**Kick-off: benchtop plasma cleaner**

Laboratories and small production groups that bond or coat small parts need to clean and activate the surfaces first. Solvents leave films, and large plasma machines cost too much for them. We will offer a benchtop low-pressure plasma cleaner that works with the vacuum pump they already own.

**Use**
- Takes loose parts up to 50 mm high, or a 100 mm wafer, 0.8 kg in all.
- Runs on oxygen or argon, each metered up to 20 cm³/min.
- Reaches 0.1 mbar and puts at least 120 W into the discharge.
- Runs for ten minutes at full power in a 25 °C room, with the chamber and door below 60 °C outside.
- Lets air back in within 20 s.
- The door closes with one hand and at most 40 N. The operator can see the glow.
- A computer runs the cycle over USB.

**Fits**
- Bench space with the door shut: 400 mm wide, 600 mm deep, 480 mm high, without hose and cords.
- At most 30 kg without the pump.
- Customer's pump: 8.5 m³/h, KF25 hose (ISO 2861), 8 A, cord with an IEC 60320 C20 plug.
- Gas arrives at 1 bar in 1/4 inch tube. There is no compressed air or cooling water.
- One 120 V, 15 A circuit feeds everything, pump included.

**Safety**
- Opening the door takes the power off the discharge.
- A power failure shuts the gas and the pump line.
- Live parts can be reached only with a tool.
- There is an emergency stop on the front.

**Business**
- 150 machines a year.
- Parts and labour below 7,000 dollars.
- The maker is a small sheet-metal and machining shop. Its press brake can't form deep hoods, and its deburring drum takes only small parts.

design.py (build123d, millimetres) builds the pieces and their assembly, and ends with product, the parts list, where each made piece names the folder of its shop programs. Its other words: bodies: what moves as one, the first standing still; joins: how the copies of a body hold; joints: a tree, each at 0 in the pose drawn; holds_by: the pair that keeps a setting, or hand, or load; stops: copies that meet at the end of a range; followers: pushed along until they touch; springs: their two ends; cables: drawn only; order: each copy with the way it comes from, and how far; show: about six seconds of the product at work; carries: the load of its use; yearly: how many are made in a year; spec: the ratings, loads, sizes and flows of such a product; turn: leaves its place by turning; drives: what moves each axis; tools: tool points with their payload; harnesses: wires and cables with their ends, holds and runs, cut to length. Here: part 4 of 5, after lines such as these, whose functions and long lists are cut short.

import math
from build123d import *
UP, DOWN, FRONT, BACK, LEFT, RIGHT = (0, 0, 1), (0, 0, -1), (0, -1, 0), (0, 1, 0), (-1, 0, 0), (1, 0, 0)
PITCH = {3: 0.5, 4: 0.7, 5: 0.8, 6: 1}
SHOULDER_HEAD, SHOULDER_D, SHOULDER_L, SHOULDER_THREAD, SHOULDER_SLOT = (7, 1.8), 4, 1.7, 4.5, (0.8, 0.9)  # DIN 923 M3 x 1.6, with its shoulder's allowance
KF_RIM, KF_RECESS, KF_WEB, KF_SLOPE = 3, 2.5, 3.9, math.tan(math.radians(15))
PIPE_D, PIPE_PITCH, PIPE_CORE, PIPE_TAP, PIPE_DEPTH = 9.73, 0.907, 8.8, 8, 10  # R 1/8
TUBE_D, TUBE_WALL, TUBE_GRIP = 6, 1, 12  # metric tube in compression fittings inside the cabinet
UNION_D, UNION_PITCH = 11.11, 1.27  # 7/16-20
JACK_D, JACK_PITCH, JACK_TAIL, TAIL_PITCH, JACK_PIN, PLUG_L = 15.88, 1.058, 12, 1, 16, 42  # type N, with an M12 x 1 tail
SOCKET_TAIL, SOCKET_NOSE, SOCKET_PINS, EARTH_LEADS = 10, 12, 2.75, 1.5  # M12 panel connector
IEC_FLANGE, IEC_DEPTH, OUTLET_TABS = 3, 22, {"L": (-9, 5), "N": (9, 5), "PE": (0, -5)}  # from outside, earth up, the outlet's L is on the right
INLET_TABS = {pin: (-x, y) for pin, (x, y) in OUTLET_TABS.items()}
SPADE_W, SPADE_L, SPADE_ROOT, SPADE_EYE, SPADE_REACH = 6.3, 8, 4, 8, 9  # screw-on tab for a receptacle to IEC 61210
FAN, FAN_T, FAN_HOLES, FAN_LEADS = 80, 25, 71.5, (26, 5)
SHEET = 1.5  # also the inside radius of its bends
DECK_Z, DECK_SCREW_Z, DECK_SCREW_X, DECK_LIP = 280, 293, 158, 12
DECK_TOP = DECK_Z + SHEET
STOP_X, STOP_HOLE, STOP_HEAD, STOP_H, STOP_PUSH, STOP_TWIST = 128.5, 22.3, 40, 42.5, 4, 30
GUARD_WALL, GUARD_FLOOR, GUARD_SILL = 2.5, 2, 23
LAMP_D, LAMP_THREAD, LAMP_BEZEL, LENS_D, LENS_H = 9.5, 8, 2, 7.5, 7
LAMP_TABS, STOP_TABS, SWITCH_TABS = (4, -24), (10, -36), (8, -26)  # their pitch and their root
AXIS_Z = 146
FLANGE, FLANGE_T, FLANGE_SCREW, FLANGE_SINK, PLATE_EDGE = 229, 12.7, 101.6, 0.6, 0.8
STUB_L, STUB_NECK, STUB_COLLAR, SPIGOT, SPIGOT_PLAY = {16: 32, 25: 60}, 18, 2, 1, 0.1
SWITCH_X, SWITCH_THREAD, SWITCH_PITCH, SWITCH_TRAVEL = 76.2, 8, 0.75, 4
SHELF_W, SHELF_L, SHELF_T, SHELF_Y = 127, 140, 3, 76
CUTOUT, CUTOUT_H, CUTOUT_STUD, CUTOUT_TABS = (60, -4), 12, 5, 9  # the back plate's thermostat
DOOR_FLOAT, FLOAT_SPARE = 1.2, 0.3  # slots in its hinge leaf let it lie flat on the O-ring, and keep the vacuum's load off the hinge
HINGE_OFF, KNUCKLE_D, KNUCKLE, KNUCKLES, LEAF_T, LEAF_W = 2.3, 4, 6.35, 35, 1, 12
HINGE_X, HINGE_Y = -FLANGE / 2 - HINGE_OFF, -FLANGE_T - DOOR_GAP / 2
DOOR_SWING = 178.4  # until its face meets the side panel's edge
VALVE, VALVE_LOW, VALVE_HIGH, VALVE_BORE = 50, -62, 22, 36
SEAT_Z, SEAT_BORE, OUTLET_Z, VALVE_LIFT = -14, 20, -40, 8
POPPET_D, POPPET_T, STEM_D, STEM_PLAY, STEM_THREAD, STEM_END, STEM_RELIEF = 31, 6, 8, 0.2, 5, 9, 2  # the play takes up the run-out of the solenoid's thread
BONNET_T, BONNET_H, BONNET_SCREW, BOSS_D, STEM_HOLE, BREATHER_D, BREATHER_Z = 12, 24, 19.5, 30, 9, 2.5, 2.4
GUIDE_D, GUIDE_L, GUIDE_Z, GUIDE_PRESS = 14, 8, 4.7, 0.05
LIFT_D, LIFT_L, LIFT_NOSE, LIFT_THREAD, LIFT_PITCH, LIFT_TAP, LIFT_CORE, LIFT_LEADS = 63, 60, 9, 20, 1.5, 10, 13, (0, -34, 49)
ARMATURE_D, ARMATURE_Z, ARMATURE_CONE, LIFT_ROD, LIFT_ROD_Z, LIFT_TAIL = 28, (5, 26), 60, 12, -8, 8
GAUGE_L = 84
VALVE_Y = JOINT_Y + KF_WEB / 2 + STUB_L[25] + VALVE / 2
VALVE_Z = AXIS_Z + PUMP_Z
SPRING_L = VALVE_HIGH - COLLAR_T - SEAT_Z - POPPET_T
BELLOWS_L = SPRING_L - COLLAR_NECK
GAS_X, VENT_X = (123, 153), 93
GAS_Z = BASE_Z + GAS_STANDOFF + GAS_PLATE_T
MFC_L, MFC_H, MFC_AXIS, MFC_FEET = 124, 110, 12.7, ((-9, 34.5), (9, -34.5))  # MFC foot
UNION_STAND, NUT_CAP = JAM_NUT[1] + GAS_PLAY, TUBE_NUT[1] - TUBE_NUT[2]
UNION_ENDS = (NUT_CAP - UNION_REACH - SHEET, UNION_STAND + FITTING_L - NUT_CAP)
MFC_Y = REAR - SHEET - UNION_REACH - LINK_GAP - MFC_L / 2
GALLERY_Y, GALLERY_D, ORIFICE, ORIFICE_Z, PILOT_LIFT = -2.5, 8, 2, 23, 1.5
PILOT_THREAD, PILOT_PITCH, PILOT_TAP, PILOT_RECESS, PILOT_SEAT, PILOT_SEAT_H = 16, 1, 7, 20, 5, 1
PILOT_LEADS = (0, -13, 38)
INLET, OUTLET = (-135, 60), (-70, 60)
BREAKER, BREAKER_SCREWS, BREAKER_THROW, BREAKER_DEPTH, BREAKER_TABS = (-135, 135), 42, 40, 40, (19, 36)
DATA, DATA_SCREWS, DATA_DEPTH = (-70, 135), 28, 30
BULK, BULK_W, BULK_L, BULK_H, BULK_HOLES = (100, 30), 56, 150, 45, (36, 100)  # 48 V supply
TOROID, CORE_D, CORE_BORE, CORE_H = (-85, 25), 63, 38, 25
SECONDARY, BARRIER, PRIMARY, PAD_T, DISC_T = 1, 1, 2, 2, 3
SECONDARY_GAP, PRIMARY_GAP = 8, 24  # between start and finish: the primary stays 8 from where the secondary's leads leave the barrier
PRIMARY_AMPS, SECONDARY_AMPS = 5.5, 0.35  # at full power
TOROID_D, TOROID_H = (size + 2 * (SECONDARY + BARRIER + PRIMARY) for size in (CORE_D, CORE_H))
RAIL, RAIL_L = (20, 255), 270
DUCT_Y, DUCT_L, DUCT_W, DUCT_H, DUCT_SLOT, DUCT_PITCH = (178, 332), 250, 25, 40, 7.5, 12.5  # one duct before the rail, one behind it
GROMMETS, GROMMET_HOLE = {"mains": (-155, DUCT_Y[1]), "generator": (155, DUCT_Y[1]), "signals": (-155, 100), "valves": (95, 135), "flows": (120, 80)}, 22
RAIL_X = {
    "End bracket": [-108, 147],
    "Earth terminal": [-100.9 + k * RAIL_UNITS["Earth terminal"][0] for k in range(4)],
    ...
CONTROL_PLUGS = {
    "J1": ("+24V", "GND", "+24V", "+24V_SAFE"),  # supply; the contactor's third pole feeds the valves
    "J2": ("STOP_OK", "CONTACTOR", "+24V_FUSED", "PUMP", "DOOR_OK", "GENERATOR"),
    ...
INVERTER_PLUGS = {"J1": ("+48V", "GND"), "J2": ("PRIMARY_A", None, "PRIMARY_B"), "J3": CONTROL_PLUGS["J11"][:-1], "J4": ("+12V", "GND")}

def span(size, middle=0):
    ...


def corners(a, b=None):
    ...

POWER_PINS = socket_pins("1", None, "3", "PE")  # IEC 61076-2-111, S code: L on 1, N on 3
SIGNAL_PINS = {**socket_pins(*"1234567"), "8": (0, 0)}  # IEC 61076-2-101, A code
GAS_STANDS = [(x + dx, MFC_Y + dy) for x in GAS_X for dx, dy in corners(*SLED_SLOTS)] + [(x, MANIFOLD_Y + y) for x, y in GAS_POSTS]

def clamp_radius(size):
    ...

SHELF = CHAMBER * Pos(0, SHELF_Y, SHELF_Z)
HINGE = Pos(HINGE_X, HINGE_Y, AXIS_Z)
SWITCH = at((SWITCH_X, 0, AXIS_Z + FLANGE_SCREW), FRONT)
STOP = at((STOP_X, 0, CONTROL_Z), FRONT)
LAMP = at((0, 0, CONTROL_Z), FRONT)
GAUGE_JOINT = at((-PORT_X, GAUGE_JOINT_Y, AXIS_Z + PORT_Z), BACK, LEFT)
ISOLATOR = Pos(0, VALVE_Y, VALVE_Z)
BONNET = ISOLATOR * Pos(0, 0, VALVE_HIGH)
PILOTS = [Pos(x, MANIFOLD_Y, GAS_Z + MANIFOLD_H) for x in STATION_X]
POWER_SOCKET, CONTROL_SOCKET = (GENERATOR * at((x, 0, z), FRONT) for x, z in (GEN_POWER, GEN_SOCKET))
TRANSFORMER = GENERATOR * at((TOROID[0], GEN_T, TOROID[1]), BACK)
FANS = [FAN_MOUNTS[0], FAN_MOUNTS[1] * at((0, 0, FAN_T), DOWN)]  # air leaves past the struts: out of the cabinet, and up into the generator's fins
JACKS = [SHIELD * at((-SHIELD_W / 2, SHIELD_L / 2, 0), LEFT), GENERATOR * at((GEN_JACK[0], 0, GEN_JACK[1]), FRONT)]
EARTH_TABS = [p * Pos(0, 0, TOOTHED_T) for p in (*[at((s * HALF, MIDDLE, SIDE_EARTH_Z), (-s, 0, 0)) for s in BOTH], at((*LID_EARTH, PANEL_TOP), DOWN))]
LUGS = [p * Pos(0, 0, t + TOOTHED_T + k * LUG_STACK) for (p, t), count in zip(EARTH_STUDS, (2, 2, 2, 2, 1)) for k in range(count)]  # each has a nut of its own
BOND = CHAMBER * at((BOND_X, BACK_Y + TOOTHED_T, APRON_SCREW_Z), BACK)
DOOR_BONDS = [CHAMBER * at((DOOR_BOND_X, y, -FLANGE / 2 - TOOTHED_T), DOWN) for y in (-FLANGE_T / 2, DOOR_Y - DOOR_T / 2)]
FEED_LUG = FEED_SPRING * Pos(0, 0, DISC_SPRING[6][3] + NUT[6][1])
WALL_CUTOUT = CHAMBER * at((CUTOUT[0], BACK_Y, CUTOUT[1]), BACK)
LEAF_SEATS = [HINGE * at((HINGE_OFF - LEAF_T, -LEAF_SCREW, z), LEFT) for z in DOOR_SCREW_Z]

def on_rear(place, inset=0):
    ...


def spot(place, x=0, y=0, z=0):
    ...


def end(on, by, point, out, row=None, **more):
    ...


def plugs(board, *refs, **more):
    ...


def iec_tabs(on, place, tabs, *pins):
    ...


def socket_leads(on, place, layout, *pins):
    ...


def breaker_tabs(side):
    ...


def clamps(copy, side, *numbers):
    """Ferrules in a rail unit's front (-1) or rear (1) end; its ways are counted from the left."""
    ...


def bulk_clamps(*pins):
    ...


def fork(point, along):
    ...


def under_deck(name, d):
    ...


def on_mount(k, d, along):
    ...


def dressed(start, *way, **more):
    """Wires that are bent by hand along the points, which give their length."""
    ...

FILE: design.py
def duct_forks(k, branches, z):
    return {f"x{x}": fork((x, DUCT_Y[k - 1], z), RIGHT) for x in branches}


def duct_runs(k, branches, z, **more):
    """The trunk along a duct, and from each of its forks the wires that leave it: their end, and their slot as counted from the middle."""
    wall, xs = DUCT_Y[k - 1] + math.copysign(DUCT_W / 2, RAIL[1] - DUCT_Y[k - 1]), list(branches)
    return ([dressed(f"x{a}", f"x{b}", **{"in": f"Duct-{k}"}, **more) for a, b in zip(xs, xs[1:])]
            + [dressed(f"x{x}", [slot * DUCT_PITCH, wall, z], name, **more) for x in xs for name, slot in branches[x].items()])


def screened(name, ref, far, d, pins, *via):
    """A screened cable from a plug of the control board, through the deck and along the tie bridges of its underside, to the pins of its far end."""
    cores = [[net, str(k), str(pin), colour, 0.2] for k, (net, pin, colour) in enumerate(zip(CONTROL_PLUGS[ref], pins, CORE_COLOURS), 1)]
    return {"name": f"{name[0].upper()}{name[1:]} cable", "after": "@rear",
            "ends": {**plugs("Control", ref, fitted_in_place=True, keyed="label"), "far": {**far, "keyed": "label"}},
            "holds": {tie: under_deck(tie, d) for tie in via if isinstance(tie, str)}, "runs": [[ref, *via, "far"]],
            "cables": [{"kind": f"{len(pins)}x0.14 screened cable", "d": d, "from": ref, "to": "far", "cores": cores}]}


def cover_earth(name, k, lug, out, way, *via):
    """A lead from a lug on the deck to a cover's tab, long enough to be pulled off with the cover held aside."""
    return {"name": f"{name} earth", "after": f"Toothed washer-{lug}",
            "ends": {"stud": end(f"Earth stud-{4 if LUGS[lug - 1].position.X < 0 else 5}", "ring M4", spot(LUGS[lug - 1]), out, UP),
                     "tab": end(f"Earth tab-{k}", "spade 6.3", spot(EARTH_TABS[k - 1], SPADE_REACH, 0, SPADE_ROOT + SPADE_L), way, UP if way[0] else BACK)},
            "runs": [["stud", *via, "tab"]], "wires": [["PE", "stud.1", "tab.1", f"{EARTHED} flex"]]}


LINKS_Z, LOOM_Z, CONTROL_LOOM_Z = (DECK_TOP + z for z in (16, 22, 29))  # in the ducts
CORE_COLOURS = ("white", "brown", "green", "yellow", "grey", "pink", "blue")  # DIN 47100
SLEEVE = "grey sleeve"
LIVE, NEUTRAL, EARTHED = "AWG14 black", "AWG14 white", "AWG14 green-yellow"
LIGHT_LIVE, LIGHT_NEUTRAL, LIGHT_EARTH = "AWG18 black", "AWG18 white", "AWG18 green-yellow"
RF_WIRE, RETURN_WIRE = "AWG18 white PTFE 1000 V", "AWG18 black PTFE 1000 V"
REAR_BRANCHES = {-112: {"earth": -8}, -100: {"pump earth": -7, "chamber earth": -7}, -87: {"live": -6}, -75: {"neutral": -5}, -62: {"generator earth": -6, "pump neutral": -4},
                 -50: {"live on": -5}, -37: {"neutral on": -4}, -25: {"generator neutral": -3, "relay": -1}, -12: {"fuse 1": -2, "fuse 2": -2},
                 0: {"pole 1": 1}, 12: {"pole 2": 2}, 50: {"interlock": 5}, 100: {"supply": 9}}
LINK_BRANCHES = {-62: {"neutral": -4, "live": -6}, -25: {"fuse 1": -3, "fuse 2": -3}, -12: {"relay": -2}, 0: {"pole 1": 1, "pole 2": 1}}
CONTROL_BRANCHES = {-25: {"relay coil": -1}, 12: {"pole 3": 2}, 25: {"coil": 3}, 62: {"interlock coil": 5}}

HARNESSES = [
    {"name": "Feed link", "after": "Coaxial jack-1",
     "ends": {"jack": end("Coaxial jack-1", "solder", spot(JACKS[0], z=-JACK_PIN), RIGHT), "stud": end("Feed stud-1", "ring M6", spot(FEED_LUG), LEFT, BACK)},
     "runs": [dressed("jack", "stud")], "wires": [["RF", "jack.1", "stud.1", RF_WIRE, SECONDARY_AMPS]]},

    {"name": "Inlet wires", "after": "Insert screw-1",
     "ends": {"inlet": iec_tabs("Mains inlet-1", INLET, INLET_TABS, "L", "N"), "breaker": breaker_tabs(-1)},
     "runs": [dressed("inlet", [-135, 275, 70], [-135, 265, 105], "breaker")],
     "wires": [["L_IN", "inlet.L", "breaker.1", LIVE, 12], ["N_IN", "inlet.N", "breaker.2", NEUTRAL, 12]]},
    {"name": "Inlet earth", "after": "Toothed washer-1",
     "ends": {"inlet": iec_tabs("Mains inlet-1", INLET, INLET_TABS, "PE"), "stud": end("Earth stud-1", "ring M4", spot(LUGS[0]), LEFT, FRONT)},
     "runs": [dressed("inlet", [-135, 305, 80], [-135, 325, 95], [-132, 356, 95], "stud")], "wires": [["PE", "inlet.PE", "stud.1", EARTHED]]},

    {"name": "Mains loom", "after": "Toothed washer-2",
     "ends": {"breaker": breaker_tabs(1), "stud": end("Earth stud-1", "ring M4", spot(LUGS[1]), DOWN, FRONT),
              "chamber": end("Back plate-1", "ring M4", spot(BOND), LEFT, BACK, after="Toothed washer-10"), "outlet": iec_tabs("Pump outlet-1", OUTLET, OUTLET_TABS, "L", "N", "PE"),
              "generator": end("Power connector-1", "M12 power", spot(POWER_SOCKET, z=SOCKET_NOSE), FRONT, RIGHT, after="Generator nut-4",
                               pins={pin: spot(POWER_SOCKET, *p, SOCKET_NOSE) for pin, p in POWER_PINS.items()}),
              "cord": {"by": "strip", **fork((115, DUCT_Y[1], LOOM_Z), RIGHT)},
              **{name: clamps(f"Earth terminal-{k}", 1) for k, name in enumerate(("earth", "pump earth", "chamber earth", "generator earth"), 1)},
              **{name: clamps(f"Terminal-{k}", 1) for k, name in enumerate(("live", "live on", "neutral", "neutral on", "pump neutral", "generator neutral"), 1)},
              "fuse 1": clamps("Fuse terminal-1", 1), "fuse 2": clamps("Fuse terminal-2", 1), "relay": clamps("Pump relay-1", 1),
              "pole 1": clamps("Contactor-1", 1, 1), "pole 2": clamps("Contactor-1", 1, 2), "supply": clamps("Control supply-1", 1, 1, 2),
              "interlock": clamps("Generator relay-1", 1, 1, 2)},
     "holds": {**duct_forks(2, REAR_BRANCHES, LOOM_Z), "upper": fork((-155, 285, 195), DOWN), "middle": fork((-130, 238, 90), DOWN), "lower": on_mount(2, 8.2, BACK)},
     "runs": [*duct_runs(2, REAR_BRANCHES, LOOM_Z),
              dressed("x-112", [*GROMMETS["mains"], DECK_Z], "upper", cover="ties"), dressed("upper", "breaker"), dressed("upper", "middle", cover="ties"),
              dressed("middle", [-125, 225, 62], [-108, 180, 78], "chamber"), dressed("middle", [-104, 238, 28], "lower", cover="ties"),
              dressed("lower", [-100, 310, 30], [-100, 356, 50], "stud"), dressed("lower", [-95, 290, 32], [-70, 295, 58], "outlet"),
              dressed("x100", "cord"), ["cord", 197, [*GROMMETS["generator"], DECK_Z], [140, 300, 235], [108, 283, 220], "generator"]],
     "cables": [{"kind": "3x1 cable", "d": 6.3, "from": "cord", "to": "generator",
                 "cores": [["L_GENERATOR", "1", "1", "black", 2.2], ["N_SWITCHED", "2", "3", "white", 2.2], ["PE", "3", "PE", "green-yellow"]]}],
     "wires": [["L", "breaker.1", "live.1", LIVE, 12], ["N", "breaker.2", "neutral.1", NEUTRAL, 12],
               ["L", "live on.1", "pole 1.1", LIVE, 10.5], ["N", "neutral on.1", "pole 2.1", NEUTRAL, 12],
               ["L_CONTROL", "fuse 1.1", "supply.1", LIGHT_LIVE, 1.2], ["N", "pole 2.1", "supply.2", LIGHT_NEUTRAL, 1.2],
               ["L_PUMP", "relay.1", "outlet.L", LIVE, 8], ["N_SWITCHED", "pump neutral.1", "outlet.N", NEUTRAL, 8],
               ["L_FUSED", "fuse 2.1", "interlock.1", LIGHT_LIVE, 2.2], ["L_GENERATOR", "interlock.2", "cord.1", LIGHT_LIVE, 2.2],
               ["N_SWITCHED", "generator neutral.1", "cord.2", LIGHT_NEUTRAL, 2.2],
               ["PE", "stud.1", "earth.1", EARTHED], ["PE", "pump earth.1", "outlet.PE", EARTHED], ["PE", "chamber earth.1", "chamber.1", EARTHED],
               ["PE", "generator earth.1", "cord.3", LIGHT_EARTH]]},

    cover_earth("Left side", 1, 7, FRONT, RIGHT, 140, [-148, 196, 300], [-105, 208, 335], [-112, 195, 352]),
    cover_earth("Right side", 2, 9, FRONT, LEFT, 140, [150, 185, 300], [135, 195, 330], [105, 185, 335], [112, 188, 354]),
    cover_earth("Lid", 3, 8, BACK, DOWN, 170, [-156, 295, 305], [-140, 295, 350], [-131, 245, 350]),
    {"name": "Door earth", "after": "Bond washer-2",
     "ends": {name: end(f"{name.title()}-1", "ring M4", spot(p), LEFT, DOWN) for name, p in zip(("flange", "door"), DOOR_BONDS)},
     "runs": [["flange", 72, [HINGE_X, HINGE_Y, 27], "door"]], "wires": [["PE", "flange.1", "door.1", f"{LIGHT_EARTH} PTFE flex"]]},

    {"name": "Rail links", "after": "Board screw-1",
     "ends": {"live": clamps("Terminal-1", -1), "neutral": clamps("Terminal-5", -1), "relay": clamps("Pump relay-1", -1, 1),
              **{f"fuse {k}": clamps(f"Fuse terminal-{k}", -1) for k in (1, 2)}, **{f"pole {k}": clamps("Contactor-1", -1, k) for k in (1, 2)}},
     "holds": duct_forks(1, LINK_BRANCHES, LINKS_Z), "runs": duct_runs(1, LINK_BRANCHES, LINKS_Z),
     "wires": [["L", "live.1", "fuse 1.1", LIVE, 1.2], ["L_SWITCHED", "pole 1.1", "relay.1", LIVE, 10.5], ["L_SWITCHED", "relay.1", "fuse 2.1", LIVE, 2.2],
               ["N_SWITCHED", "pole 2.1", "neutral.1", NEUTRAL, 10.5]]},
    {"name": "Rail loom", "after": "Board screw-1",  # of mains-rated wire and sleeved, as it shares its duct with mains wires
     "ends": {**plugs("Control", "J1", "J2"), "relay coil": clamps("Pump relay-1", -1, 2, 3), "supply": clamps("Control supply-1", -1, 2, 3),
              "pole 3": clamps("Contactor-1", -1, 3), "coil": clamps("Contactor-1", -1, 4, 5), "pole 3 feed": clamps("Contactor-1", 1, 3),
              "interlock coil": clamps("Generator relay-1", -1, 1, 2)},
     "holds": duct_forks(1, CONTROL_BRANCHES, CONTROL_LOOM_Z),
     "runs": [*duct_runs(1, CONTROL_BRANCHES, CONTROL_LOOM_Z, cover=SLEEVE),
              dressed("x62", [100, DUCT_Y[0], CONTROL_LOOM_Z], [100, 194, CONTROL_LOOM_Z], "supply", cover=SLEEVE),
              dressed("x25", [50, 190, CONTROL_LOOM_Z], [52, 215, 310], [52, 290, 310], [44, 302, 315], "pole 3 feed", cover=SLEEVE),
              dressed("x12", [0, 171, CONTROL_LOOM_Z], [0, 157, 312], [1, 158, 334], [2, 141, 334], "J1", cover=SLEEVE),
              dressed("x-25", [-37.5, 171, CONTROL_LOOM_Z], [-37.5, 157, 312], [-37, 159, 332], [-37, 142, 332], "J2", cover=SLEEVE)],
     "wires": [["+24V", "supply.1", "J1.1", "AWG18 red 600 V", 4.2], ["GND", "supply.2", "J1.2", "AWG18 blue 600 V", 4.2],
               ["+24V", "J1.3", "pole 3 feed.1", "AWG18 red 600 V", 3.5], ["+24V_SAFE", "pole 3.1", "J1.4", "AWG18 orange 600 V", 3.5],
               ["STOP_OK", "J2.1", "coil.1", "AWG22 orange 600 V", 0.13], ["CONTACTOR", "J2.2", "coil.2", "AWG22 violet 600 V", 0.13],
               ["+24V_FUSED", "J2.3", "relay coil.1", "AWG22 red 600 V", 0.08], ["PUMP", "J2.4", "relay coil.2", "AWG22 violet 600 V", 0.08],
               ["DOOR_OK", "J2.5", "interlock coil.1", "AWG22 yellow 600 V", 0.02], ["GENERATOR", "J2.6", "interlock coil.2", "AWG22 violet 600 V", 0.02]]},

    {"name": "Panel loom", "after": "Deck stud nut-2",
     "ends": {**plugs("Control", "J3"), "stop": end("Stop body-1", "spade 6.3", spot(STOP, z=STOP_TABS[1]), BACK, RIGHT, pitch=STOP_TABS[0]),
              "lamp": end("Lamp body-1", "spade 2.8", spot(LAMP, z=LAMP_TABS[1]), BACK, RIGHT, pitch=LAMP_TABS[0])},
     "holds": {"fork": fork((27, 62, 322), UP)},
     "runs": [["J3", 22, "fork"], dressed("fork", [10, 62, 341], "lamp", cover="twisted"), dressed("fork", [60, 75, 341], [115, 78, 341], "stop", cover="twisted")],
     "wires": [["+24V_FUSED", "J3.1", "stop.1", "AWG22 red", 0.13], ["STOP_OK", "stop.2", "J3.2", "AWG22 orange", 0.13],
               ["+24V_FUSED", "J3.4", "lamp.1", "AWG22 red", 0.02], ["LAMP", "lamp.2", "J3.5", "AWG22 violet", 0.02]]},

    {"name": "Valve loom", "after": "@rear",
     "ends": {**plugs("Control", "J4", "J5", "J6", "J7", fitted_in_place=True), "door": end("Door switch-1", "spade 4.8", spot(SWITCH, z=SWITCH_TABS[1]), BACK, RIGHT, pitch=SWITCH_TABS[0]),
              **{f"coil {k}": end(f"Valve coil-{k}", "lead", spot(p, *PILOT_LEADS), UP, RIGHT) for k, p in enumerate(PILOTS, 1)},
              "lift": end("Lift solenoid-1", "lead", spot(BONNET * Pos(0, 0, BONNET_H), *LIFT_LEADS), FRONT, RIGHT),
              "wall": end("Chamber thermostat-1", "spade 4.8", spot(WALL_CUTOUT, z=CUTOUT_H), BACK, RIGHT, pitch=CUTOUT_TABS),
              "fan": end("Fan frame-1", "lead", spot(FANS[0], -FAN_LEADS[0], FAN / 2, FAN_LEADS[1]), UP, RIGHT)},
     "holds": {"above": fork((78, 135, 322), RIGHT), "below": fork((*GROMMETS["valves"], 245), DOWN), "coils": fork((GAS_X[0], 124, 150), DOWN),
               "door tie": under_deck("door switch", 3), "tie": under_deck("valves", 5.5), "fan tie": under_deck("fan", 3)},
     "runs": [["J4", 50, "above"], ["J5", 40, "above"], ["J6", 65, "above"], ["J7", 50, "above"], dressed("above", [*GROMMETS["valves"], 295], "below", cover="ties"),
              ["below", 65, "door tie", 70, "door"], dressed("below", "coils", cover="spiral"), ["coils", 41, "coil 1"], ["coils", 55, "coil 2"], ["coils", 55, "coil 3"],
              ["below", 90, "tie"], ["tie", 117, "lift"], dressed("tie", [70, 240, 240], [70, 232, 160], "wall", cover="spiral"), ["tie", 102, "fan tie", 135, [55, 345, 240], "fan"]],
     "wires": [["+24V_FUSED", "J4.1", "wall.1", "AWG22 red", 0.03], ["WALL_OK", "wall.2", "door.1", "AWG22 grey", 0.03], ["DOOR_OK", "door.2", "J4.3", "AWG22 yellow", 0.03],
               *[[net, f"J5.{k + 1}", f"coil {k // 2 + 1}.{k % 2 + 1}", "AWG22 violet" if k % 2 else "AWG22 orange", 0.17] for k, net in enumerate(CONTROL_PLUGS["J5"][:6])],
               ["+24V_SAFE", "J6.1", "lift.1", "AWG20 orange", 3], ["LIFT", "lift.2", "J6.2", "AWG20 violet", 3],
               ["+24V_FUSED", "J7.1", "fan.1", "AWG24 red", 0.08], ["GND", "fan.2", "J7.2", "AWG24 black", 0.08]]},

    *[screened(f"flow {k}", ref, end(f"Flow controller-{k}", "D-sub 9", (x, MFC_Y, GAS_Z + MFC_H + 2), UP, BACK), 4.7, (7, 4, 3, 2, 8),
               265, [85, y, 337], [GROMMETS["flows"][0], y, DECK_Z], f"flow {k}", 125) for k, (ref, x, y) in enumerate(zip(("J8", "J9"), GAS_X, (83, 77)), 1)],
    screened("gauge", "J10", end("Gauge-1", "RJ45", spot(GAUGE_JOINT, z=KF_WEB / 2 + GAUGE_L), BACK, RIGHT), 4.4, (1, 2, 3, 5),
             190, [-125, 100, 337], [-159, 100, DECK_Z], "gauge front", 52, "gauge", 255, [-135, 270, 240], [-112, 325, 192], [-80, 348, 178]),
    screened("USB", "J12", end("Data socket-1", "lead", spot(on_rear(DATA, SHEET), z=-DATA_DEPTH), FRONT, RIGHT), 4.4, (1, 2, 3, 4),
             280, [-122, 86, 337], [-153, 96, DECK_Z], "USB", 35, "USB rear", 190, [-84, 268, 215], [-83, 275, 165]),
    screened("generator", "J11", end("Control socket-1", "M12 8", spot(CONTROL_SOCKET, z=SOCKET_NOSE), FRONT, RIGHT, after="Generator nut-4"), 5.2, range(1, 8),
             280, [-122, 114, 337], [-153, 104, DECK_Z], "generator", 140),

    {"name": "Coaxial cable", "after": "Coaxial plug-2",
     "ends": {name: end(f"Coaxial jack-{k}", "N", spot(p, z=PLUG_L), out, drawn=f"Coaxial plug-{k}") for k, (name, p, out) in enumerate(zip(("chamber", "generator"), JACKS, (LEFT, FRONT)), 1)},
     "runs": [["chamber", 225, [-118, 205, 145], [-110, 245, 205], "generator"]], "cables": [{"kind": "RG-58 coax", "d": 5, "from": "generator", "to": "chamber", "amps": SECONDARY_AMPS}]},

    {"name": "Generator mains", "after": "Supply screw-1",
     "ends": {"inlet": socket_leads("Power connector-1", POWER_SOCKET, POWER_PINS, "1", "3"), "supply": bulk_clamps("L", "N")},
     "runs": [dressed("inlet", [88, 404, 219], [105, 401, 221], "supply", cover=SLEEVE)],
     "wires": [["L_GENERATOR", "inlet.1", "supply.L", LIGHT_LIVE, 2.2], ["N_SWITCHED", "inlet.3", "supply.N", LIGHT_NEUTRAL, 2.2]]},
    {"name": "Generator earth", "after": "Toothed washer-3",
     "ends": {"inlet": socket_leads("Power connector-1", POWER_SOCKET, POWER_PINS, "PE"), "stud": end("Earth stud-2", "ring M4", spot(LUGS[2]), (-0.6, 0, -0.8), BACK)},
     "runs": [dressed("inlet", [88, 396, 207], [102, 390, 202], [106, 374, 214], "stud")], "wires": [["PE", "inlet.PE", "stud.1", LIGHT_EARTH]]},
    {"name": "Supply earth", "after": "Toothed washer-4",
     "ends": {"stud": end("Earth stud-2", "ring M4", spot(LUGS[3]), DOWN, BACK), "supply": bulk_clamps("PE")},
     "runs": [dressed("stud", [126, 376, 212], [122, 396, 212], "supply")], "wires": [["PE", "stud.1", "supply.PE", LIGHT_EARTH]]},
    {"name": "Bus wires", "after": "Supply screw-1",
     "ends": {**plugs("Inverter", "J1"), "supply": bulk_clamps("+48V", "GND")}, "holds": {"tie": on_mount(1, 4.8, LEFT)},
     "runs": [dressed("supply", [70, 392, 242], [50, 378, 226], "tie", cover=SLEEVE), dressed("tie", [-25, 377, 222], [-38, 385, 235], "J1", cover="twisted")],
     "wires": [["+48V", "supply.+48V", "J1.1", "AWG18 red", 4.2], ["GND", "supply.GND", "J1.2", "AWG18 blue", 4.2]]},
    {"name": "Control leads", "after": "Supply screw-1",
     "ends": {**plugs("Inverter", "J3"), "socket": socket_leads("Control socket-1", CONTROL_SOCKET, SIGNAL_PINS, *"1234567")},
     "runs": [dressed("socket", [-52, 402, 242], [-42, 398, 257], "J3")],
     "wires": [[net, f"socket.{k}", f"J3.{k}", f"AWG24 {colour}", 0.1] for k, (net, colour) in enumerate(zip(INVERTER_PLUGS["J3"], CORE_COLOURS), 1)]},
    {"name": "Primary leads", "after": "Supply screw-1",
     "ends": {**plugs("Inverter", "J2"), "winding": end("Primary winding-1", "lead", spot(TRANSFORMER, TOROID_D / 2 - 3, 0, 27), RIGHT, UP, pitch=PRIMARY_GAP + 3)},
     "runs": [dressed("winding", [-32, 405, 338], [-42, 412, 355], "J2", cover="twisted")],
     "wires": [["PRIMARY_A", "J2.1", "winding.1", "AWG18 brown", PRIMARY_AMPS], ["PRIMARY_B", "J2.3", "winding.2", "AWG18 brown", PRIMARY_AMPS]]},
    {"name": "Secondary leads", "after": "Output screw-1",
     "ends": {**plugs("Output", "J1", "J2"), "winding": end("Secondary winding-1", "lead", spot(TRANSFORMER, CORE_D / 2 + SECONDARY, 0, 11), RIGHT, UP, pitch=SECONDARY_GAP - 2.5)},
     "holds": {"fork": fork((-54, 404, 290), (-0.6, 0, -0.8))},
     "runs": [dressed("winding", [-35, 384, 320], [-41, 400, 305], "fork", cover="twisted"), dressed("fork", [-63, 402, 268], "J1"), dressed("fork", "J2")],
     "wires": [["SECONDARY", "winding.1", "J1.1", RF_WIRE, SECONDARY_AMPS], ["RF_RETURN", "winding.2", "J2.1", RETURN_WIRE, SECONDARY_AMPS]]},
    {"name": "Output lead", "after": "Output screw-1",
     "ends": {**plugs("Output", "J3"), "jack": end("Coaxial jack-2", "solder", spot(JACKS[1], z=-JACK_PIN), BACK)},
     "runs": [dressed("J3", [-99, 404, 247], "jack")], "wires": [["RF", "J3.1", "jack.1", RF_WIRE, SECONDARY_AMPS]]},
    {"name": "Return lead", "after": "Toothed washer-5",
     "ends": {**plugs("Output", "J4"), "stud": end("Earth stud-3", "ring M4", spot(LUGS[4]), UP, BACK)},
     "runs": [dressed("J4", [-116, 399, 282], [-127, 384, 278], "stud")], "wires": [["RF_RETURN", "J4.1", "stud.1", RETURN_WIRE, SECONDARY_AMPS]]},
    {"name": "Ground bond", "after": "Toothed washer-6",  # the one tie of the low-voltage side, and with it the USB socket, to protective earth
     "ends": {**plugs("Inverter", "J5"), "stud": end("Earth stud-3", "ring M4", spot(LUGS[5]), DOWN, BACK)},
     "runs": [dressed("J5", [-40, 413, 250], [-105, 415, 225], [-126, 392, 212], "stud")], "wires": [["GND>PE", "J5.1", "stud.1", LIGHT_EARTH]]},
    {"name": "Fan lead", "after": "Earth nut-6",
     "ends": {**plugs("Inverter", "J4"), "fan": end("Generator fan frame-1", "lead", spot(FANS[1], -FAN / 2, *FAN_LEADS), LEFT, BACK)},
     "runs": [["J4", 145, [-60, 445, 232], [-65, 420, 205], "fan"]], "wires": [["+12V", "J4.1", "fan.1", "AWG24 red", 0.17], ["GND", "J4.2", "fan.2", "AWG24 black", 0.17]]},
]


# ======== The product

def made(name, material, finish, **more):
    return {name: {"folder": name.lower().replace(" ", "_"), "material": material, "finish": finish, **more}}


def standard(size, *names, **more):
    return {name: {"bought": size, **more} for name in names}


def unit(name, what, material, finish, grams, *threads):
    return {name: {"bought": what, "material": material, "finish": finish, "grams": grams, **({"threads": list(threads)} if threads else {})}}


def thread(male, d, pitch, start, end):
    start, end = (list(p) if isinstance(p, tuple) else [0, 0, p] for p in (start, end))
    return {"male": male, "d": d, "pitch": pitch, "from": start, "to": end}


def copies(name, first, last=None):
    """Name-1 to Name-first, or Name-first to Name-last."""
    return [f"{name}-{k}" for k in (range(first, last + 1) if last else range(1, first + 1))]


def put(what, way=None, travel=30, **more):
    step = {"put": [what] if isinstance(what, str) else what, **more}
    return {**step, "from": list(way), "travel": travel} if way else step


def group(name, *steps):
    return {"group": name, "steps": list(steps)}


def lug_nut(k, way):
    return [put(f"{name}-{k}", way) for name in ("Toothed washer", "Earth washer", "Earth nut")]


def gas_line(k):
    return [group(f"gas line {k}", put(f"Flow controller-{k}"), put(f"Controller plate-{k}", DOWN), put(copies("Gas unit screw", 2 * k - 1, 2 * k), DOWN),
                  put(f"Gas link-{k}", FRONT), put(f"Gas link-{k + 2}", BACK), put(f"Link nut-{k}", BACK)),
            put(f"@gas line {k}", path=[[0, TUBE_GRIP + 1, 0], [0, 0, 7], [90, 0, 0]]), put(copies("Gas plate screw", 4 * k - 3, 4 * k), UP, 130)]


def earthed_cover(name, k, outside, inside, *studs):
    return group(name, put(COVERS[k - 1]), put([f"Tab stud-{k}", *studs], outside), *[put(f"{part}-{k}", inside) for part in ("Tab washer", "Earth tab", "Tab nut")])


def joined(names, to, how):
    return [[name, to, how] for name in names]


WHITE, ALLOY, SOFT_ALLOY, GALVANISED, STAINLESS = "#deddd5 paint", "aluminium 6061-T6", "aluminium 5052-H32", "galvanised steel DX51D", "stainless steel 304"
FKM = {"material": "rubber FKM", "finish": "black rubber"}
A2 = {"material": STAINLESS, "finish": "stainless steel"}
STOP_UNIT = "emergency stop button 22 mm, 40 mm head, twist release, break contact 24 V 3 A"
LAMP_UNIT = "pilot lamp 8 mm, red LED 24 V 0.5 W"
SWITCH_UNIT = "plunger interlock switch M8, make contact 24 V 1 A, 1.5 N, shut over the last 2 of its stroke"
HINGE_UNIT = "continuous friction hinge 24 x 222, pin 2, torque 0.6 N m, one leaf slotted"
LIFT_UNIT = "tubular pull solenoid 63 x 60, stroke 8, 24 V, 72 W pull 140 N, 6 W hold 140 N, with thermal cut-out"
PILOT_UNIT = "solenoid valve operator M16 x 1, normally closed, sprung plunger with FKM tip, 24 V 4 W"
FAN_UNIT, GEN_FAN_UNIT = (f"fan 80 x 25 with brushless motor, {volts} V 2 W" for volts in (24, 12))
GAUGE_UNIT = "Pirani vacuum gauge KF16, 24 V 1 W, 0.0005 to 1000 mbar; signal 6.143 V at 1 mbar, 1.286 V a decade, under 0.5 V on a fault"
TOOTHED = ("toothed lock washer M4, DIN 6797 A", STAINLESS, "stainless steel", 0.1)
BREAKER_UNIT = "two-pole circuit breaker and main switch 120 V 15 A"
COVERS = ("Side panel-1", "Side panel-2", "Lid-1")
PILOT_JOINTS = ("gas valve 1", "gas valve 2", "vent valve")
FAN_JOINTS = {"cabinet fan": "Fan", "generator fan": "Generator fan"}
ON_RAIL = [copy for name, xs in RAIL_X.items() for copy in copies(name, len(xs))]
IN_CHAMBER = [0, SHELF_Y, AXIS_Z + 15]
PUMP_PORT = [0, VALVE_Y + VALVE / 2 + STUB_L[25], VALVE_Z + OUTLET_Z]

product = {
    "name": "Benchtop plasma cleaner",
    "yearly": 150,
    "pieces": {
        **made("Base", "steel DC01", WHITE),
        **made("Front panel", "steel DC01", WHITE),
        **made("Rear panel", "steel DC01", WHITE),
        **made("Side panel", "steel DC01", WHITE),
        **made("Lid", "steel DC01", WHITE),
        **made("Deck", SOFT_ALLOY, "aluminium"),
        **made("Cradle", GALVANISED, "zinc steel"),
        **made("Nameplate", SOFT_ALLOY, "aluminium"),
        **made("Flange", ALLOY, "polished aluminium"),
        **made("Chamber tube", ALLOY, "aluminium"),
        **made("Shelf pin", ALLOY, "aluminium"),
        **made("Back plate", ALLOY, "aluminium"),
        **made("Pump stub", ALLOY, "aluminium"),
        **made("Gauge stub", ALLOY, "aluminium"),
        **made("Port screen", ALLOY, "aluminium"),
        **made("Electrode", SOFT_ALLOY, "aluminium"),
        **made("Post", "ceramic Al2O3", "#e6dfbc ceramic"),
        **made("Feed strap", SOFT_ALLOY, "aluminium"),
        **made("Feed stud", STAINLESS, "stainless steel"),
        **made("Feed bush", "ceramic Al2O3", "#e6dfbc ceramic"),
        **made("Feed collar", "ceramic Al2O3", "#e6dfbc ceramic"),
        **made("Shield", ALLOY, "aluminium"),
        **made("Shield lid", SOFT_ALLOY, "aluminium"),
        **made("Door", ALLOY, WHITE),
        **made("Viewport ring", ALLOY, "#b4b2a2 paint"),
        **made("Window", "borosilicate glass 3.3", "clear"),
        **made("Window cushion", "PTFE", "white plastic"),
        **made("Catch block", ALLOY, "aluminium"),
        **made("Valve body", ALLOY, "aluminium"),
        **made("Bonnet", ALLOY, "aluminium"),
        **made("Stem guide", "bronze CuSn12", "bronze"),
        **made("Poppet", STAINLESS, "stainless steel"),
        **made("Valve spring", STAINLESS, "stainless steel"),
        **made("Valve bellows", "stainless steel 316L", "stainless steel"),
        **made("Bellows collar", STAINLESS, "stainless steel"),
        **made("Gas plate", SOFT_ALLOY, "aluminium"),
        **made("Controller plate", SOFT_ALLOY, "aluminium"),
        **made("Manifold", ALLOY, "aluminium"),
        **made("Gas link", "stainless steel 316L", "stainless steel"),
        **made("Feed tube", "stainless steel 316L", "stainless steel"),
        **made("Generator chassis", GALVANISED, "zinc steel"),
        **made("Generator cover", GALVANISED, "zinc steel"),
        **made("Generator spacer", ALLOY, "aluminium"),
        **made("Heat sink", "aluminium 6063-T6", "aluminium"),
        **made("Secondary winding", "copper winding", "copper"),
        **made("Winding barrier", "insulation winding", "#b9741c plastic"),
        **made("Primary winding", "copper winding", "copper"),
        **made("Transformer pad", "silicone", "grey rubber"),
        **made("Transformer disc", "G10 laminate", "#a9b77c plastic"),
        **made("Control board", "FR4", "green plastic"),
        **made("Inverter board", "FR4", "green plastic"),
        **made("Output board", "FR4", "green plastic"),

        **standard("ISO7045 M3x6", "Insert screw", "Board screw", "Supply screw", "Output screw"),
        **standard("ISO7045 M3x8", "Shield lid screw", "Jamb screw", "Socket screw", "Transistor screw", **A2),
        **standard("ISO7045 M4x8", "Sole screw", "Side screw", "Lid screw", "Deck screw", "Cradle screw", "Rail screw", "Duct screw", "Bond screw", **A2),
        **standard("ISO7045 M4x10", "Gas plate screw", "Gas unit screw", "Sink screw"),
        **standard("ISO7045 M4x12", "Foot screw"),
        **standard("ISO7045 M4x35", "Fan screw"),
        **standard("ISO7045 M5x50", "Transformer screw", **A2),
        **standard("ISO10642 M3x8", "Electrode screw", **A2),
        **standard("ISO7045 M3x16", "Inverter screw"),
        **standard("ISO4762 M4x8", "Strap screw", **A2),
        **standard("ISO4762 M4x10", "Apron screw", "Block screw", "Valve screw", "Earth screw", **A2),
        **standard("ISO4762 M4x20", "Bonnet screw", **A2),
        **standard("ISO4762 M4x35", "Shield screw", **A2),
        **standard("ISO4762 M5x16", "Viewport screw", finish="blackened steel"),
        **standard("CLINCH M3", "Socket nut", "Cover nut", "Top nut"),
        **standard("CLINCH M3", "Strap nut", **A2),
        **standard("CLINCH M4", "Sole nut", "Sill nut", "Front panel nut", "Rear panel nut", "Deck nut", "Cradle nut", "Rail nut"),
        **standard("CLINCH M5", "Flange nut"),
        **standard("STUD M4x10", "Deck stud"),
        **standard("STUD M4x10", "Tab stud", "Side stud", finish=WHITE),  # pressed in before the powder, which hides the head; the thread stays bare
        **standard("STUD M4x16", "Earth stud"),
        **standard("STUD M5x16", "Generator stud"),
        **standard("STANDOFF M3x10", "Board standoff", "Output standoff"),
        **standard("STANDOFF M4x20", "Gas standoff"),
        **standard("ISO4032 M4", "Deck stud nut", "Earth nut", "Tab nut"),
        **standard("ISO4032 M4", "Post nut", **A2),
        **standard("ISO4032 M5", "Generator nut"),
        **standard("ISO10511 M4", "Fan nut"),
        **standard("ISO7040 M5", "Transformer nut"),
        **standard("ISO4032 M6", "Feed nut", material="brass C360", finish="brass"),
        **standard("ISO4035 M8x0.75", "Lamp nut"),
        **standard("ISO4035 M12x1", "Jack nut"),
        **standard("ISO7089 M4", "Earth washer"),
        **standard("ISO7089 M6", "Feed washer", **A2),
        **standard("DIN315 M5", "Wing nut"),
        **standard("ISO2338 4x16", "Clamp pin"),
        **standard("blind rivet 3.2 x 6, ISO 15977", "Nameplate rivet", material=SOFT_ALLOY, finish="aluminium", grams=0.2, set=True),
        **standard("ORING 190x5", "Door O-ring", **FKM),
        **standard("ORING 36x2.5", "Window O-ring", **FKM),
        **standard("ORING 14x1.5", "Bush O-ring", **FKM),
        **standard("ORING 6x1.5", "Stud O-ring", **FKM),
        **standard("O-ring 20x3.5, FKM 50 Shore A", "Seat O-ring", **FKM, grams=1.3),
        **standard("ORING 39x2", "Bonnet O-ring", **FKM),
        **standard("ORING 28x5", "Pump O-ring", **FKM),
        **standard("ORING 18x5", "Gauge O-ring", **FKM),
        **standard("ORING 16x1.5", "Coil O-ring", **FKM),

        **unit("Flange screw", "cross-recessed countersunk screw M5x20, ISO 7046", STAINLESS, "stainless steel", 3, thread(True, 5, 0.8, -2.7, -20)),
        **unit("Post screw", "cross-recessed countersunk screw M4x12, ISO 7046", "brass C260", "brass", 1.4, thread(True, 4, 0.7, -2.7, -12)),
        **unit("Door screw", "slotted pan head shoulder screw M3 x 1.6, DIN 923", STAINLESS, "stainless steel", 0.9, thread(True, 3, 0.5, -SHOULDER_L, -SHOULDER_L - SHOULDER_THREAD)),
        **unit("Door disc spring", "disc spring 8 x 4.2 x 0.2, DIN 2093 C, 35 N as fitted", "stainless spring steel 301", "stainless steel", 0.06),
        **unit("Feed disc spring", "disc spring 12.5 x 6.2 x 0.7, DIN 2093 A, 600 N as fitted", "stainless spring steel 301", "stainless steel", 0.5),
        **unit("Collar washer", "large washer M6, ISO 7093", "brass C260", "brass", 3),
        **unit("Cradle washer", "heavy washer M4, DIN 7349", STAINLESS, "stainless steel", 1.2),
        **unit("Cover screw", "cross-recessed flat head screw M3x6, undercut", "steel C10C", "zinc steel", 0.4, thread(True, 3, 0.5, -1, -6)),
        **unit("Top screw", "cross-recessed flat head screw M3x6, undercut", "steel C10C", "zinc steel", 0.4, thread(True, 3, 0.5, -1, -6)),
        **unit("Toothed washer", *TOOTHED),
        **unit("Deck washer", *TOOTHED),
        **unit("Tab washer", *TOOTHED),
        **unit("Bond washer", *TOOTHED),
        **unit("Earth tab", "screw-on earth tab 6.3 x 0.8, M4 eye, angled", "brass C260", "nickel", 0.9),
        **unit("Foot", "screw-on rubber foot 24 x 16", "rubber", "black rubber", 7),
        **unit("Lamp body", LAMP_UNIT, "brass C360", "chrome", 6, thread(True, LAMP_THREAD, 0.75, 0, -10)),
        **unit("Lamp lens", LAMP_UNIT, "PC", "#8c1216 plastic", 0.3),
        **unit("Stop guard", "guard for 22 mm emergency stop buttons", "PA6", "#dcae22 plastic", 24),
        **unit("Stop body", STOP_UNIT, "PA6", "black plastic", 25, thread(True, 22, 1.5, GUARD_FLOOR, -14)),
        **unit("Stop head", STOP_UNIT, "PA6", "#9c1418 plastic", 15),
        **unit("Stop nut", "lock nut M22 x 1.5", "PA6", "black plastic", 2, thread(False, 22, 1.5, 0, 6)),
        **unit("Door switch", SWITCH_UNIT, "brass C360", "nickel", 18, thread(True, SWITCH_THREAD, SWITCH_PITCH, 0, FLANGE_T - 1)),
        **unit("Switch plunger", SWITCH_UNIT, "acetal (POM)", "white plastic", 0.5),
        **unit("Fixed hinge leaf", HINGE_UNIT, "steel DC01", WHITE, 33),
        **unit("Door hinge leaf", HINGE_UNIT, "steel DC01", WHITE, 26),
        **unit("Coaxial jack", "type N panel jack, 1000 V, M12 x 1 tail", "brass C360", "nickel", 30, thread(True, JACK_TAIL, TAIL_PITCH, 0, -10), thread(True, JACK_D, JACK_PITCH, 6, 17)),
        **unit("Coaxial plug", "type N crimp plug for 5 mm cable", "brass C360", "nickel", 28, thread(False, JACK_D, JACK_PITCH, 9, 19)),
        **unit("Lift solenoid", LIFT_UNIT, "mild steel S235", "zinc steel", 1050, thread(True, LIFT_THREAD, LIFT_PITCH, 0, -LIFT_NOSE)),
        **unit("Lift plunger", LIFT_UNIT, "mild steel S235", "steel", 155, thread(False, STEM_THREAD, PITCH[STEM_THREAD], LIFT_ROD_Z, LIFT_ROD_Z + STEM_END + 2)),
        **unit("Pump centring ring", "KF25 centring ring", STAINLESS, "stainless steel", 8),
        **unit("Gauge centring ring", "KF16 centring ring", STAINLESS, "stainless steel", 3),
        **unit("Pump clamp fork", "KF25 hinged clamp", "aluminium A380", "aluminium", 40, thread(True, 5, 0.8, (clamp_radius(25) + 6, 4, 0), (clamp_radius(25) + 6, 20, 0))),
        **unit("Pump clamp bow", "KF25 hinged clamp", "aluminium A380", "aluminium", 32),
        **unit("Gauge clamp fork", "KF16 hinged clamp", "aluminium A380", "aluminium", 32, thread(True, 5, 0.8, (clamp_radius(16) + 6, 4, 0), (clamp_radius(16) + 6, 20, 0))),
        **unit("Gauge clamp bow", "KF16 hinged clamp", "aluminium A380", "aluminium", 25),
        **unit("Gauge", GAUGE_UNIT, STAINLESS, "dark grey plastic", 110),
        **unit("Valve coil", PILOT_UNIT, "stainless steel 430", "black plastic", 70, thread(True, PILOT_THREAD, PILOT_PITCH, 0, -6)),
        **unit("Valve plunger", PILOT_UNIT, "stainless steel 430", "stainless steel", 10),
        **unit("Gallery plug", "socket pipe plug R 1/8, taped", "stainless steel 316", "stainless steel", 3, thread(True, PIPE_D, PIPE_PITCH, 0, -7)),
        **unit("Manifold fitting", "compression fitting 6 mm to R 1/8, taped", "stainless steel 316", "stainless steel", 27, thread(True, PIPE_D, PIPE_PITCH, 0, -7)),
        **unit("Chamber fitting", "compression fitting 6 mm to R 1/8, taped", "stainless steel 316", "stainless steel", 27, thread(True, PIPE_D, PIPE_PITCH, 0, -7)),
        **unit("Vent filter", "sintered bronze air filter R 1/8", "sintered bronze", "bronze", 10, thread(True, PIPE_D, PIPE_PITCH, 0, -7)),

        **unit("Flow controller", "mass flow controller 25 sccm, 6 mm compression ends, 24 V 4 W", "stainless steel 316L", "stainless steel", 450,
               *[thread(False, 4, 0.7, (x, y, 0), (x, y, 8)) for x, y in MFC_FEET]),
        **unit("Gas bulkhead", "bulkhead compression union 1/4 inch to 6 mm", "stainless steel 316", "stainless steel", 33,
               thread(True, UNION_D, UNION_PITCH, UNION_STAND, UNION_ENDS[0]), thread(True, UNION_D, UNION_PITCH, UNION_STAND + 5, UNION_ENDS[1])),
        **unit("Bulkhead nut", "jam nut 7/16-20", "stainless steel 316", "stainless steel", 4, thread(False, UNION_D, UNION_PITCH, 0, 4)),
        **unit("Tube nut", "compression nut 1/4 inch with ferrules", "stainless steel 316", "stainless steel", 11, thread(False, UNION_D, UNION_PITCH, 0, 8)),
        **unit("Link nut", "compression nut 6 mm with ferrules", "stainless steel 316", "stainless steel", 11, thread(False, UNION_D, UNION_PITCH, 0, 8)),
        **unit("Mains inlet", "mains inlet IEC 60320 C20, 250 V 16 A", "PA6 V0", "black plastic", 22),
        **unit("Pump outlet", "mains outlet IEC 60320 C19, 250 V 16 A", "PA6 V0", "black plastic", 26),
        **unit("Breaker", BREAKER_UNIT, "PBT-GF30 V0", "black plastic", 120, *[thread(False, 3, 0.5, (0, y, 0), (0, y, -6)) for y in span(BREAKER_SCREWS)]),
        **unit("Breaker toggle", BREAKER_UNIT, "PBT-GF30 V0", "white plastic", 3),
        **unit("Data socket", "USB-B panel socket with lead", "PVC", "black plastic", 15, *[thread(False, 3, 0.5, (x, 0, 0), (x, 0, -7)) for x in span(DATA_SCREWS)]),
        **unit("Fan frame", FAN_UNIT, "PBT-GF30 V0", "black plastic", 55),
        **unit("Fan rotor", FAN_UNIT, "PBT-GF30 V0", "black plastic", 28),
        **unit("Generator fan frame", GEN_FAN_UNIT, "PBT-GF30 V0", "black plastic", 55),
        **unit("Generator fan rotor", GEN_FAN_UNIT, "PBT-GF30 V0", "black plastic", 28),
        **unit("Rail", "DIN rail 35 x 7.5, 270 long", GALVANISED, "zinc steel", 96),
        **unit("Duct", "slotted wiring duct 25 x 40, 250 long", "PVC", "grey plastic", 40),
        **unit("Duct cover", "wiring duct cover 25, 250 long", "PVC", "grey plastic", 16),
        **unit("End bracket", "DIN rail end bracket, snap-on", "PA6 V0", "grey plastic", 8),
        **unit("Earth terminal", "DIN rail earth terminal 4 mm2", "PA6 V0", "#7fb53a plastic", 20),
        **unit("Terminal", "DIN rail terminal 4 mm2, 32 A", "PA6 V0", "grey plastic", 9),
        **unit("Jumper", "plug-in jumper for two rail terminals, 32 A", "PA6 V0", "#c0281e plastic", 1),
        **unit("Fuse terminal", "DIN rail fuse terminal with fuse 5 x 20, 250 V 4 A slow", "PA6 V0", "black plastic", 18),
        **unit("Contactor", "DIN rail contactor, three poles 20 A, coil 24 V 3 W", "PA6 V0", "light grey plastic", 220),
        **unit("Pump relay", "DIN rail relay, one pole 250 V 25 A, coil 24 V 2 W", "PA6 V0", "light grey plastic", 110),
        **unit("Generator relay", "DIN rail relay, one pole 250 V 16 A, inrush 120 A, coil 24 V 0.5 W", "PA6 V0", "light grey plastic", 65),
        **unit("Control supply", "DIN rail power supply 120 V to 24 V 100 W, class II", "PC V0", "#3c5a8c plastic", 270),
        **unit("Deck grommet", "grommet 22 x 16 for 1.5 sheet", "rubber", "black rubber", 2),
        **unit("Tie mount", "self-adhesive cable tie mount 19 x 19", "PA6", "white plastic", 1),
        **unit("Power connector", "M12 power panel connector, S-coded, 2 + PE, 630 V 12 A, with leads", "brass C360", "nickel", 16, thread(True, JACK_TAIL, TAIL_PITCH, 0, -SOCKET_TAIL)),
        **unit("Control socket", "M12 panel connector, 8 pins, with leads", "brass C360", "nickel", 14, thread(True, JACK_TAIL, TAIL_PITCH, 0, -SOCKET_TAIL)),
        **unit("Power transistor", "MOSFET IRFI540N, TO-220 fully insulated", "epoxy moulding compound", "black plastic", 2),
        **unit("Thermostat", "bimetal thermostat KSD-01F, TO-220, opens at 80 C", "PBT-GF30 V0", "black plastic", 2),
        **unit("Chamber thermostat", "bimetal thermostat KSD301, M4 stud, opens at 60 C", "bakelite", "black plastic", 7, thread(True, 4, 0.7, 0, -CUTOUT_STUD)),
        **unit("Inverter spacer", "round spacer 6 x 3.2 x 8", "brass C360", "nickel", 1.4),
        **unit("Generator supply", "enclosed power supply 120 V to 48 V 200 W", SOFT_ALLOY, "aluminium", 450,
               *[thread(False, 3, 0.5, (x, 0, z), (x, 6, z)) for x, z in corners(*BULK_HOLES)]),
        **unit("Ferrite ring", "ferrite ring core 63 x 38 x 25, coated", "ferrite MnZn", "dark grey plastic", 240),
    },
    "bodies": {
        "frame": ["Base-1"],
        "door leaf": ["Door hinge leaf-1"],
        "door": ["Door-1", "Door O-ring-1", "Viewport ring-1", "Window O-ring-1", "Window-1", "Window cushion-1", "Bond washer-2", "Bond screw-2",
                 *copies("Viewport screw", 4), *copies("Door screw", 4), *copies("Door disc spring", 8)],
        "switch plunger": ["Switch plunger-1"],
        "stop head": ["Stop head-1"],
        "breaker toggle": ["Breaker toggle-1"],
        "poppet": ["Poppet-1", "Seat O-ring-1", "Lift plunger-1"],
        **{f"{name} plunger": [f"Valve plunger-{k}"] for k, name in enumerate(PILOT_JOINTS, 1)},
        **{f"{name} rotor": [f"{fan} rotor-1"] for name, fan in FAN_JOINTS.items()},
    },
    "joins": [
        # TIG seal welds all round on the vacuum side, dressed flush in the mouth; outside, the plates have stitches only, so their joints vent to the air
        *joined(["Flange-1", "Back plate-1", *copies("Shelf pin", 4)], "Chamber tube-1", "weld"),
        # TIG bevel welds, fused right through to the bore; all welds are leak tested
        *joined(["Pump stub-1", "Gauge stub-1"], "Back plate-1", "weld"),
        *joined(copies("Pump stub", 2, 3), "Valve body-1", "weld"),
        ["Valve bellows-1", "Bellows collar-1", "weld"],  # a micro-plasma edge weld on the collar's lip; the other end is welded likewise to the poppet, in another body
        # Self-clinching: the sheet flows into their grooves, so they have their holes' size and no interference
        *joined(copies("Sole nut", 8) + copies("Sill nut", 2) + copies("Cradle nut", 4) + copies("Gas standoff", len(GAS_STANDS)), "Base-1", "press"),
        *joined(copies("Front panel nut", 9) + copies("Flange nut", 4) + copies("Deck stud", 2) + ["Top nut-1", "Top nut-3"], "Front panel-1", "press"),
        *joined(copies("Rear panel nut", 8) + copies("Socket nut", 4) + ["Top nut-2", "Top nut-4", "Earth stud-1"], "Rear panel-1", "press"),
        *joined(copies("Deck nut", 2) + copies("Rail nut", 6) + copies("Board standoff", 6) + copies("Earth stud", 4, 5), "Deck-1", "press"),
        *[[f"Tab stud-{k}", cover, "press"] for k, cover in enumerate(COVERS, 1)],
        *[[f"Side stud-{k + 1}", COVERS[k // 2], "press"] for k in range(4)],
        *joined(copies("Cover nut", 16) + copies("Generator stud", 4) + copies("Earth stud", 2, 3) + copies("Output standoff", 2), "Generator chassis-1", "press"),
        ["Strap nut-1", "Feed strap-1", "press"],
        *joined(copies("Nameplate rivet", 2), "Front panel-1", "stake"),  # set by pulling their mandrels
        # Press fits; the clamps are sold with their pins in
        ["Port screen-1", "Back plate-1", "press"],
        ["Stem guide-1", "Bonnet-1", "press"],
        ["Clamp pin-1", "Pump clamp fork-1", "press"],
        ["Clamp pin-2", "Gauge clamp fork-1", "press"],
        # The fittings' nuts swage ferrules onto the tubes, and can be undone
        *[[f"Gas link-{k}", f"{name}-{k}", "crimp"] for k in (1, 2) for name in ("Manifold fitting", "Flow controller")],
        *[[f"Gas link-{k + 2}", f"{name}-{k}", "crimp"] for k in (1, 2) for name in ("Gas bulkhead", "Flow controller")],
        *joined(["Manifold fitting-3", "Chamber fitting-1"], "Feed tube-1", "crimp"),
        *joined(ON_RAIL, "Rail-1", "snap"),
        *[[f"Jumper-{(k + 1) // 2}", f"Terminal-{k}", "press"] for k in range(1, 7)],  # plugged into spring contacts
        *[[f"Duct cover-{k}", f"Duct-{k}", "snap"] for k in (1, 2)],
        *joined([*copies("Power transistor", 4), "Thermostat-1"], "Inverter board-1", "solder"),
        ["Lift plunger-1", "Poppet-1", "glue"],  # screwed on, with a removable thread locker
        ["Tie mount-1", "Generator chassis-1", "glue"],
        ["Tie mount-2", "Base-1", "glue"],
        # Wound on, and bonded by varnish
        *joined(["Ferrite ring-1", "Winding barrier-1"], "Secondary winding-1", "glue"),
        ["Primary winding-1", "Winding barrier-1", "glue"],
    ],
    "joints": [
        # No catch: the hinge's friction holds the door against the switch's plunger, within 0.4 of the flange's seal line, until the pump pulls it home
        {"name": "door", "type": "hinge", "on": "frame", "moves": "door leaf", "at": spot(HINGE), "axis": list(DOWN), "range": [0, DOOR_SWING],
         "holds_by": ["Fixed hinge leaf-1", "Door hinge leaf-1"]},
        {"name": "door float", "type": "slide", "on": "door leaf", "moves": "door", "at": spot(LEAF_SEATS[1], z=-LEAF_T / 2), "axis": list(FRONT), "range": [0, DOOR_FLOAT],
         "holds_by": ["Door disc spring-2", "Door hinge leaf-1"]},
        {"name": "door switch", "type": "slide", "on": "frame", "moves": "switch plunger", "at": spot(SWITCH), "axis": list(FRONT), "range": [0, SWITCH_TRAVEL]},
        {"name": "stop", "type": "turn-slide", "on": "frame", "moves": "stop head", "at": spot(STOP, z=12), "axis": list(BACK),
         "range": {"slide": [0, STOP_PUSH], "turn": [0, STOP_TWIST]}, "holds_by": ["Stop body-1", "Stop head-1"]},
        {"name": "breaker", "type": "hinge", "on": "frame", "moves": "breaker toggle", "at": spot(on_rear(BREAKER, SHEET + 1)), "axis": list(LEFT),
         "range": [0, BREAKER_THROW], "holds_by": ["Breaker-1", "Breaker toggle-1"]},
        {"name": "isolation valve", "type": "slide", "on": "frame", "moves": "poppet", "at": spot(BONNET, z=GUIDE_Z + GUIDE_L / 2), "axis": list(UP), "range": [0, VALVE_LIFT]},
        *[{"name": name, "type": "slide", "on": "frame", "moves": f"{name} plunger", "at": spot(place), "axis": list(UP), "range": [0, PILOT_LIFT]}
          for name, place in zip(PILOT_JOINTS, PILOTS)],
        *[{"name": name, "type": "hinge", "on": "frame", "moves": f"{name} rotor", "at": spot(place, z=10), "axis": list(way)}
          for name, place, way in zip(FAN_JOINTS, FANS, (FRONT, DOWN))],
    ],
    "stops": [
        {"joint": "door", "at": 0, "between": ["Door-1", "Flange-1"]},
        {"joint": "door", "at": DOOR_SWING, "between": ["Door-1", "Side panel-1"]},
        {"joint": "door float", "at": 0, "between": ["Door-1", "Flange-1"]},
        {"joint": "door float", "at": DOOR_FLOAT, "between": ["Door screw-2", "Door hinge leaf-1"]},
        {"joint": "door switch", "at": SWITCH_TRAVEL, "between": ["Switch plunger-1", "Door switch-1"]},
        {"joint": "isolation valve", "at": 0, "between": ["Poppet-1", "Valve body-1"]},  # its O-ring holds the poppet up to 0.3 off this stop
        {"joint": "isolation valve", "at": VALVE_LIFT, "between": ["Lift plunger-1", "Lift solenoid-1"]},
        *[{"joint": name, "at": 0, "between": [f"Valve plunger-{k}", "Manifold-1"]} for k, name in enumerate(PILOT_JOINTS, 1)],
        *[{"joint": name, "at": PILOT_LIFT, "between": [f"Valve plunger-{k}", f"Valve coil-{k}"]} for k, name in enumerate(PILOT_JOINTS, 1)],
    ],
    "followers": [{"joint": "door switch", "between": ["Switch plunger-1", "Door-1"], "toward": 1}],
    # The bellows is the stem's seal, and a spring of only 1.5 N/mm
    "springs": [{"copy": name, "from": ["poppet", spot(ISOLATOR, z=SEAT_Z + POPPET_T)], "to": ["frame", spot(ISOLATOR, z=SEAT_Z + POPPET_T + length)]}
                for name, length in (("Valve spring-1", SPRING_L), ("Valve bellows-1", BELLOWS_L))],
    "drives": [
        # The solenoid lifts against 44 to 50 N of atmosphere, 36 to 56 N of spring and up to 14 N of bellows
        {"joint": "isolation valve", "by": ["Lift solenoid-1", "Lift plunger-1"], "rated": 140, "peak": 140, "speed": 100, "brake": False},
        *[{"joint": name, "by": [f"Valve coil-{k}", f"Valve plunger-{k}"], "rated": 6, "peak": 6, "speed": 100, "brake": False} for k, name in enumerate(PILOT_JOINTS, 1)],
        *[{"joint": name, "by": [f"{fan} frame-1", f"{fan} rotor-1"], "rated": 0.004, "peak": 0.008, "speed": 18000, "brake": False} for name, fan in FAN_JOINTS.items()],
    ],
    "tools": [{"on": "Electrode-1", "at": spot(SHELF, z=SHELF_T), "payload_kg": 1}],
    "carries": [{"on": ["Electrode-1"], "newtons": 10}],
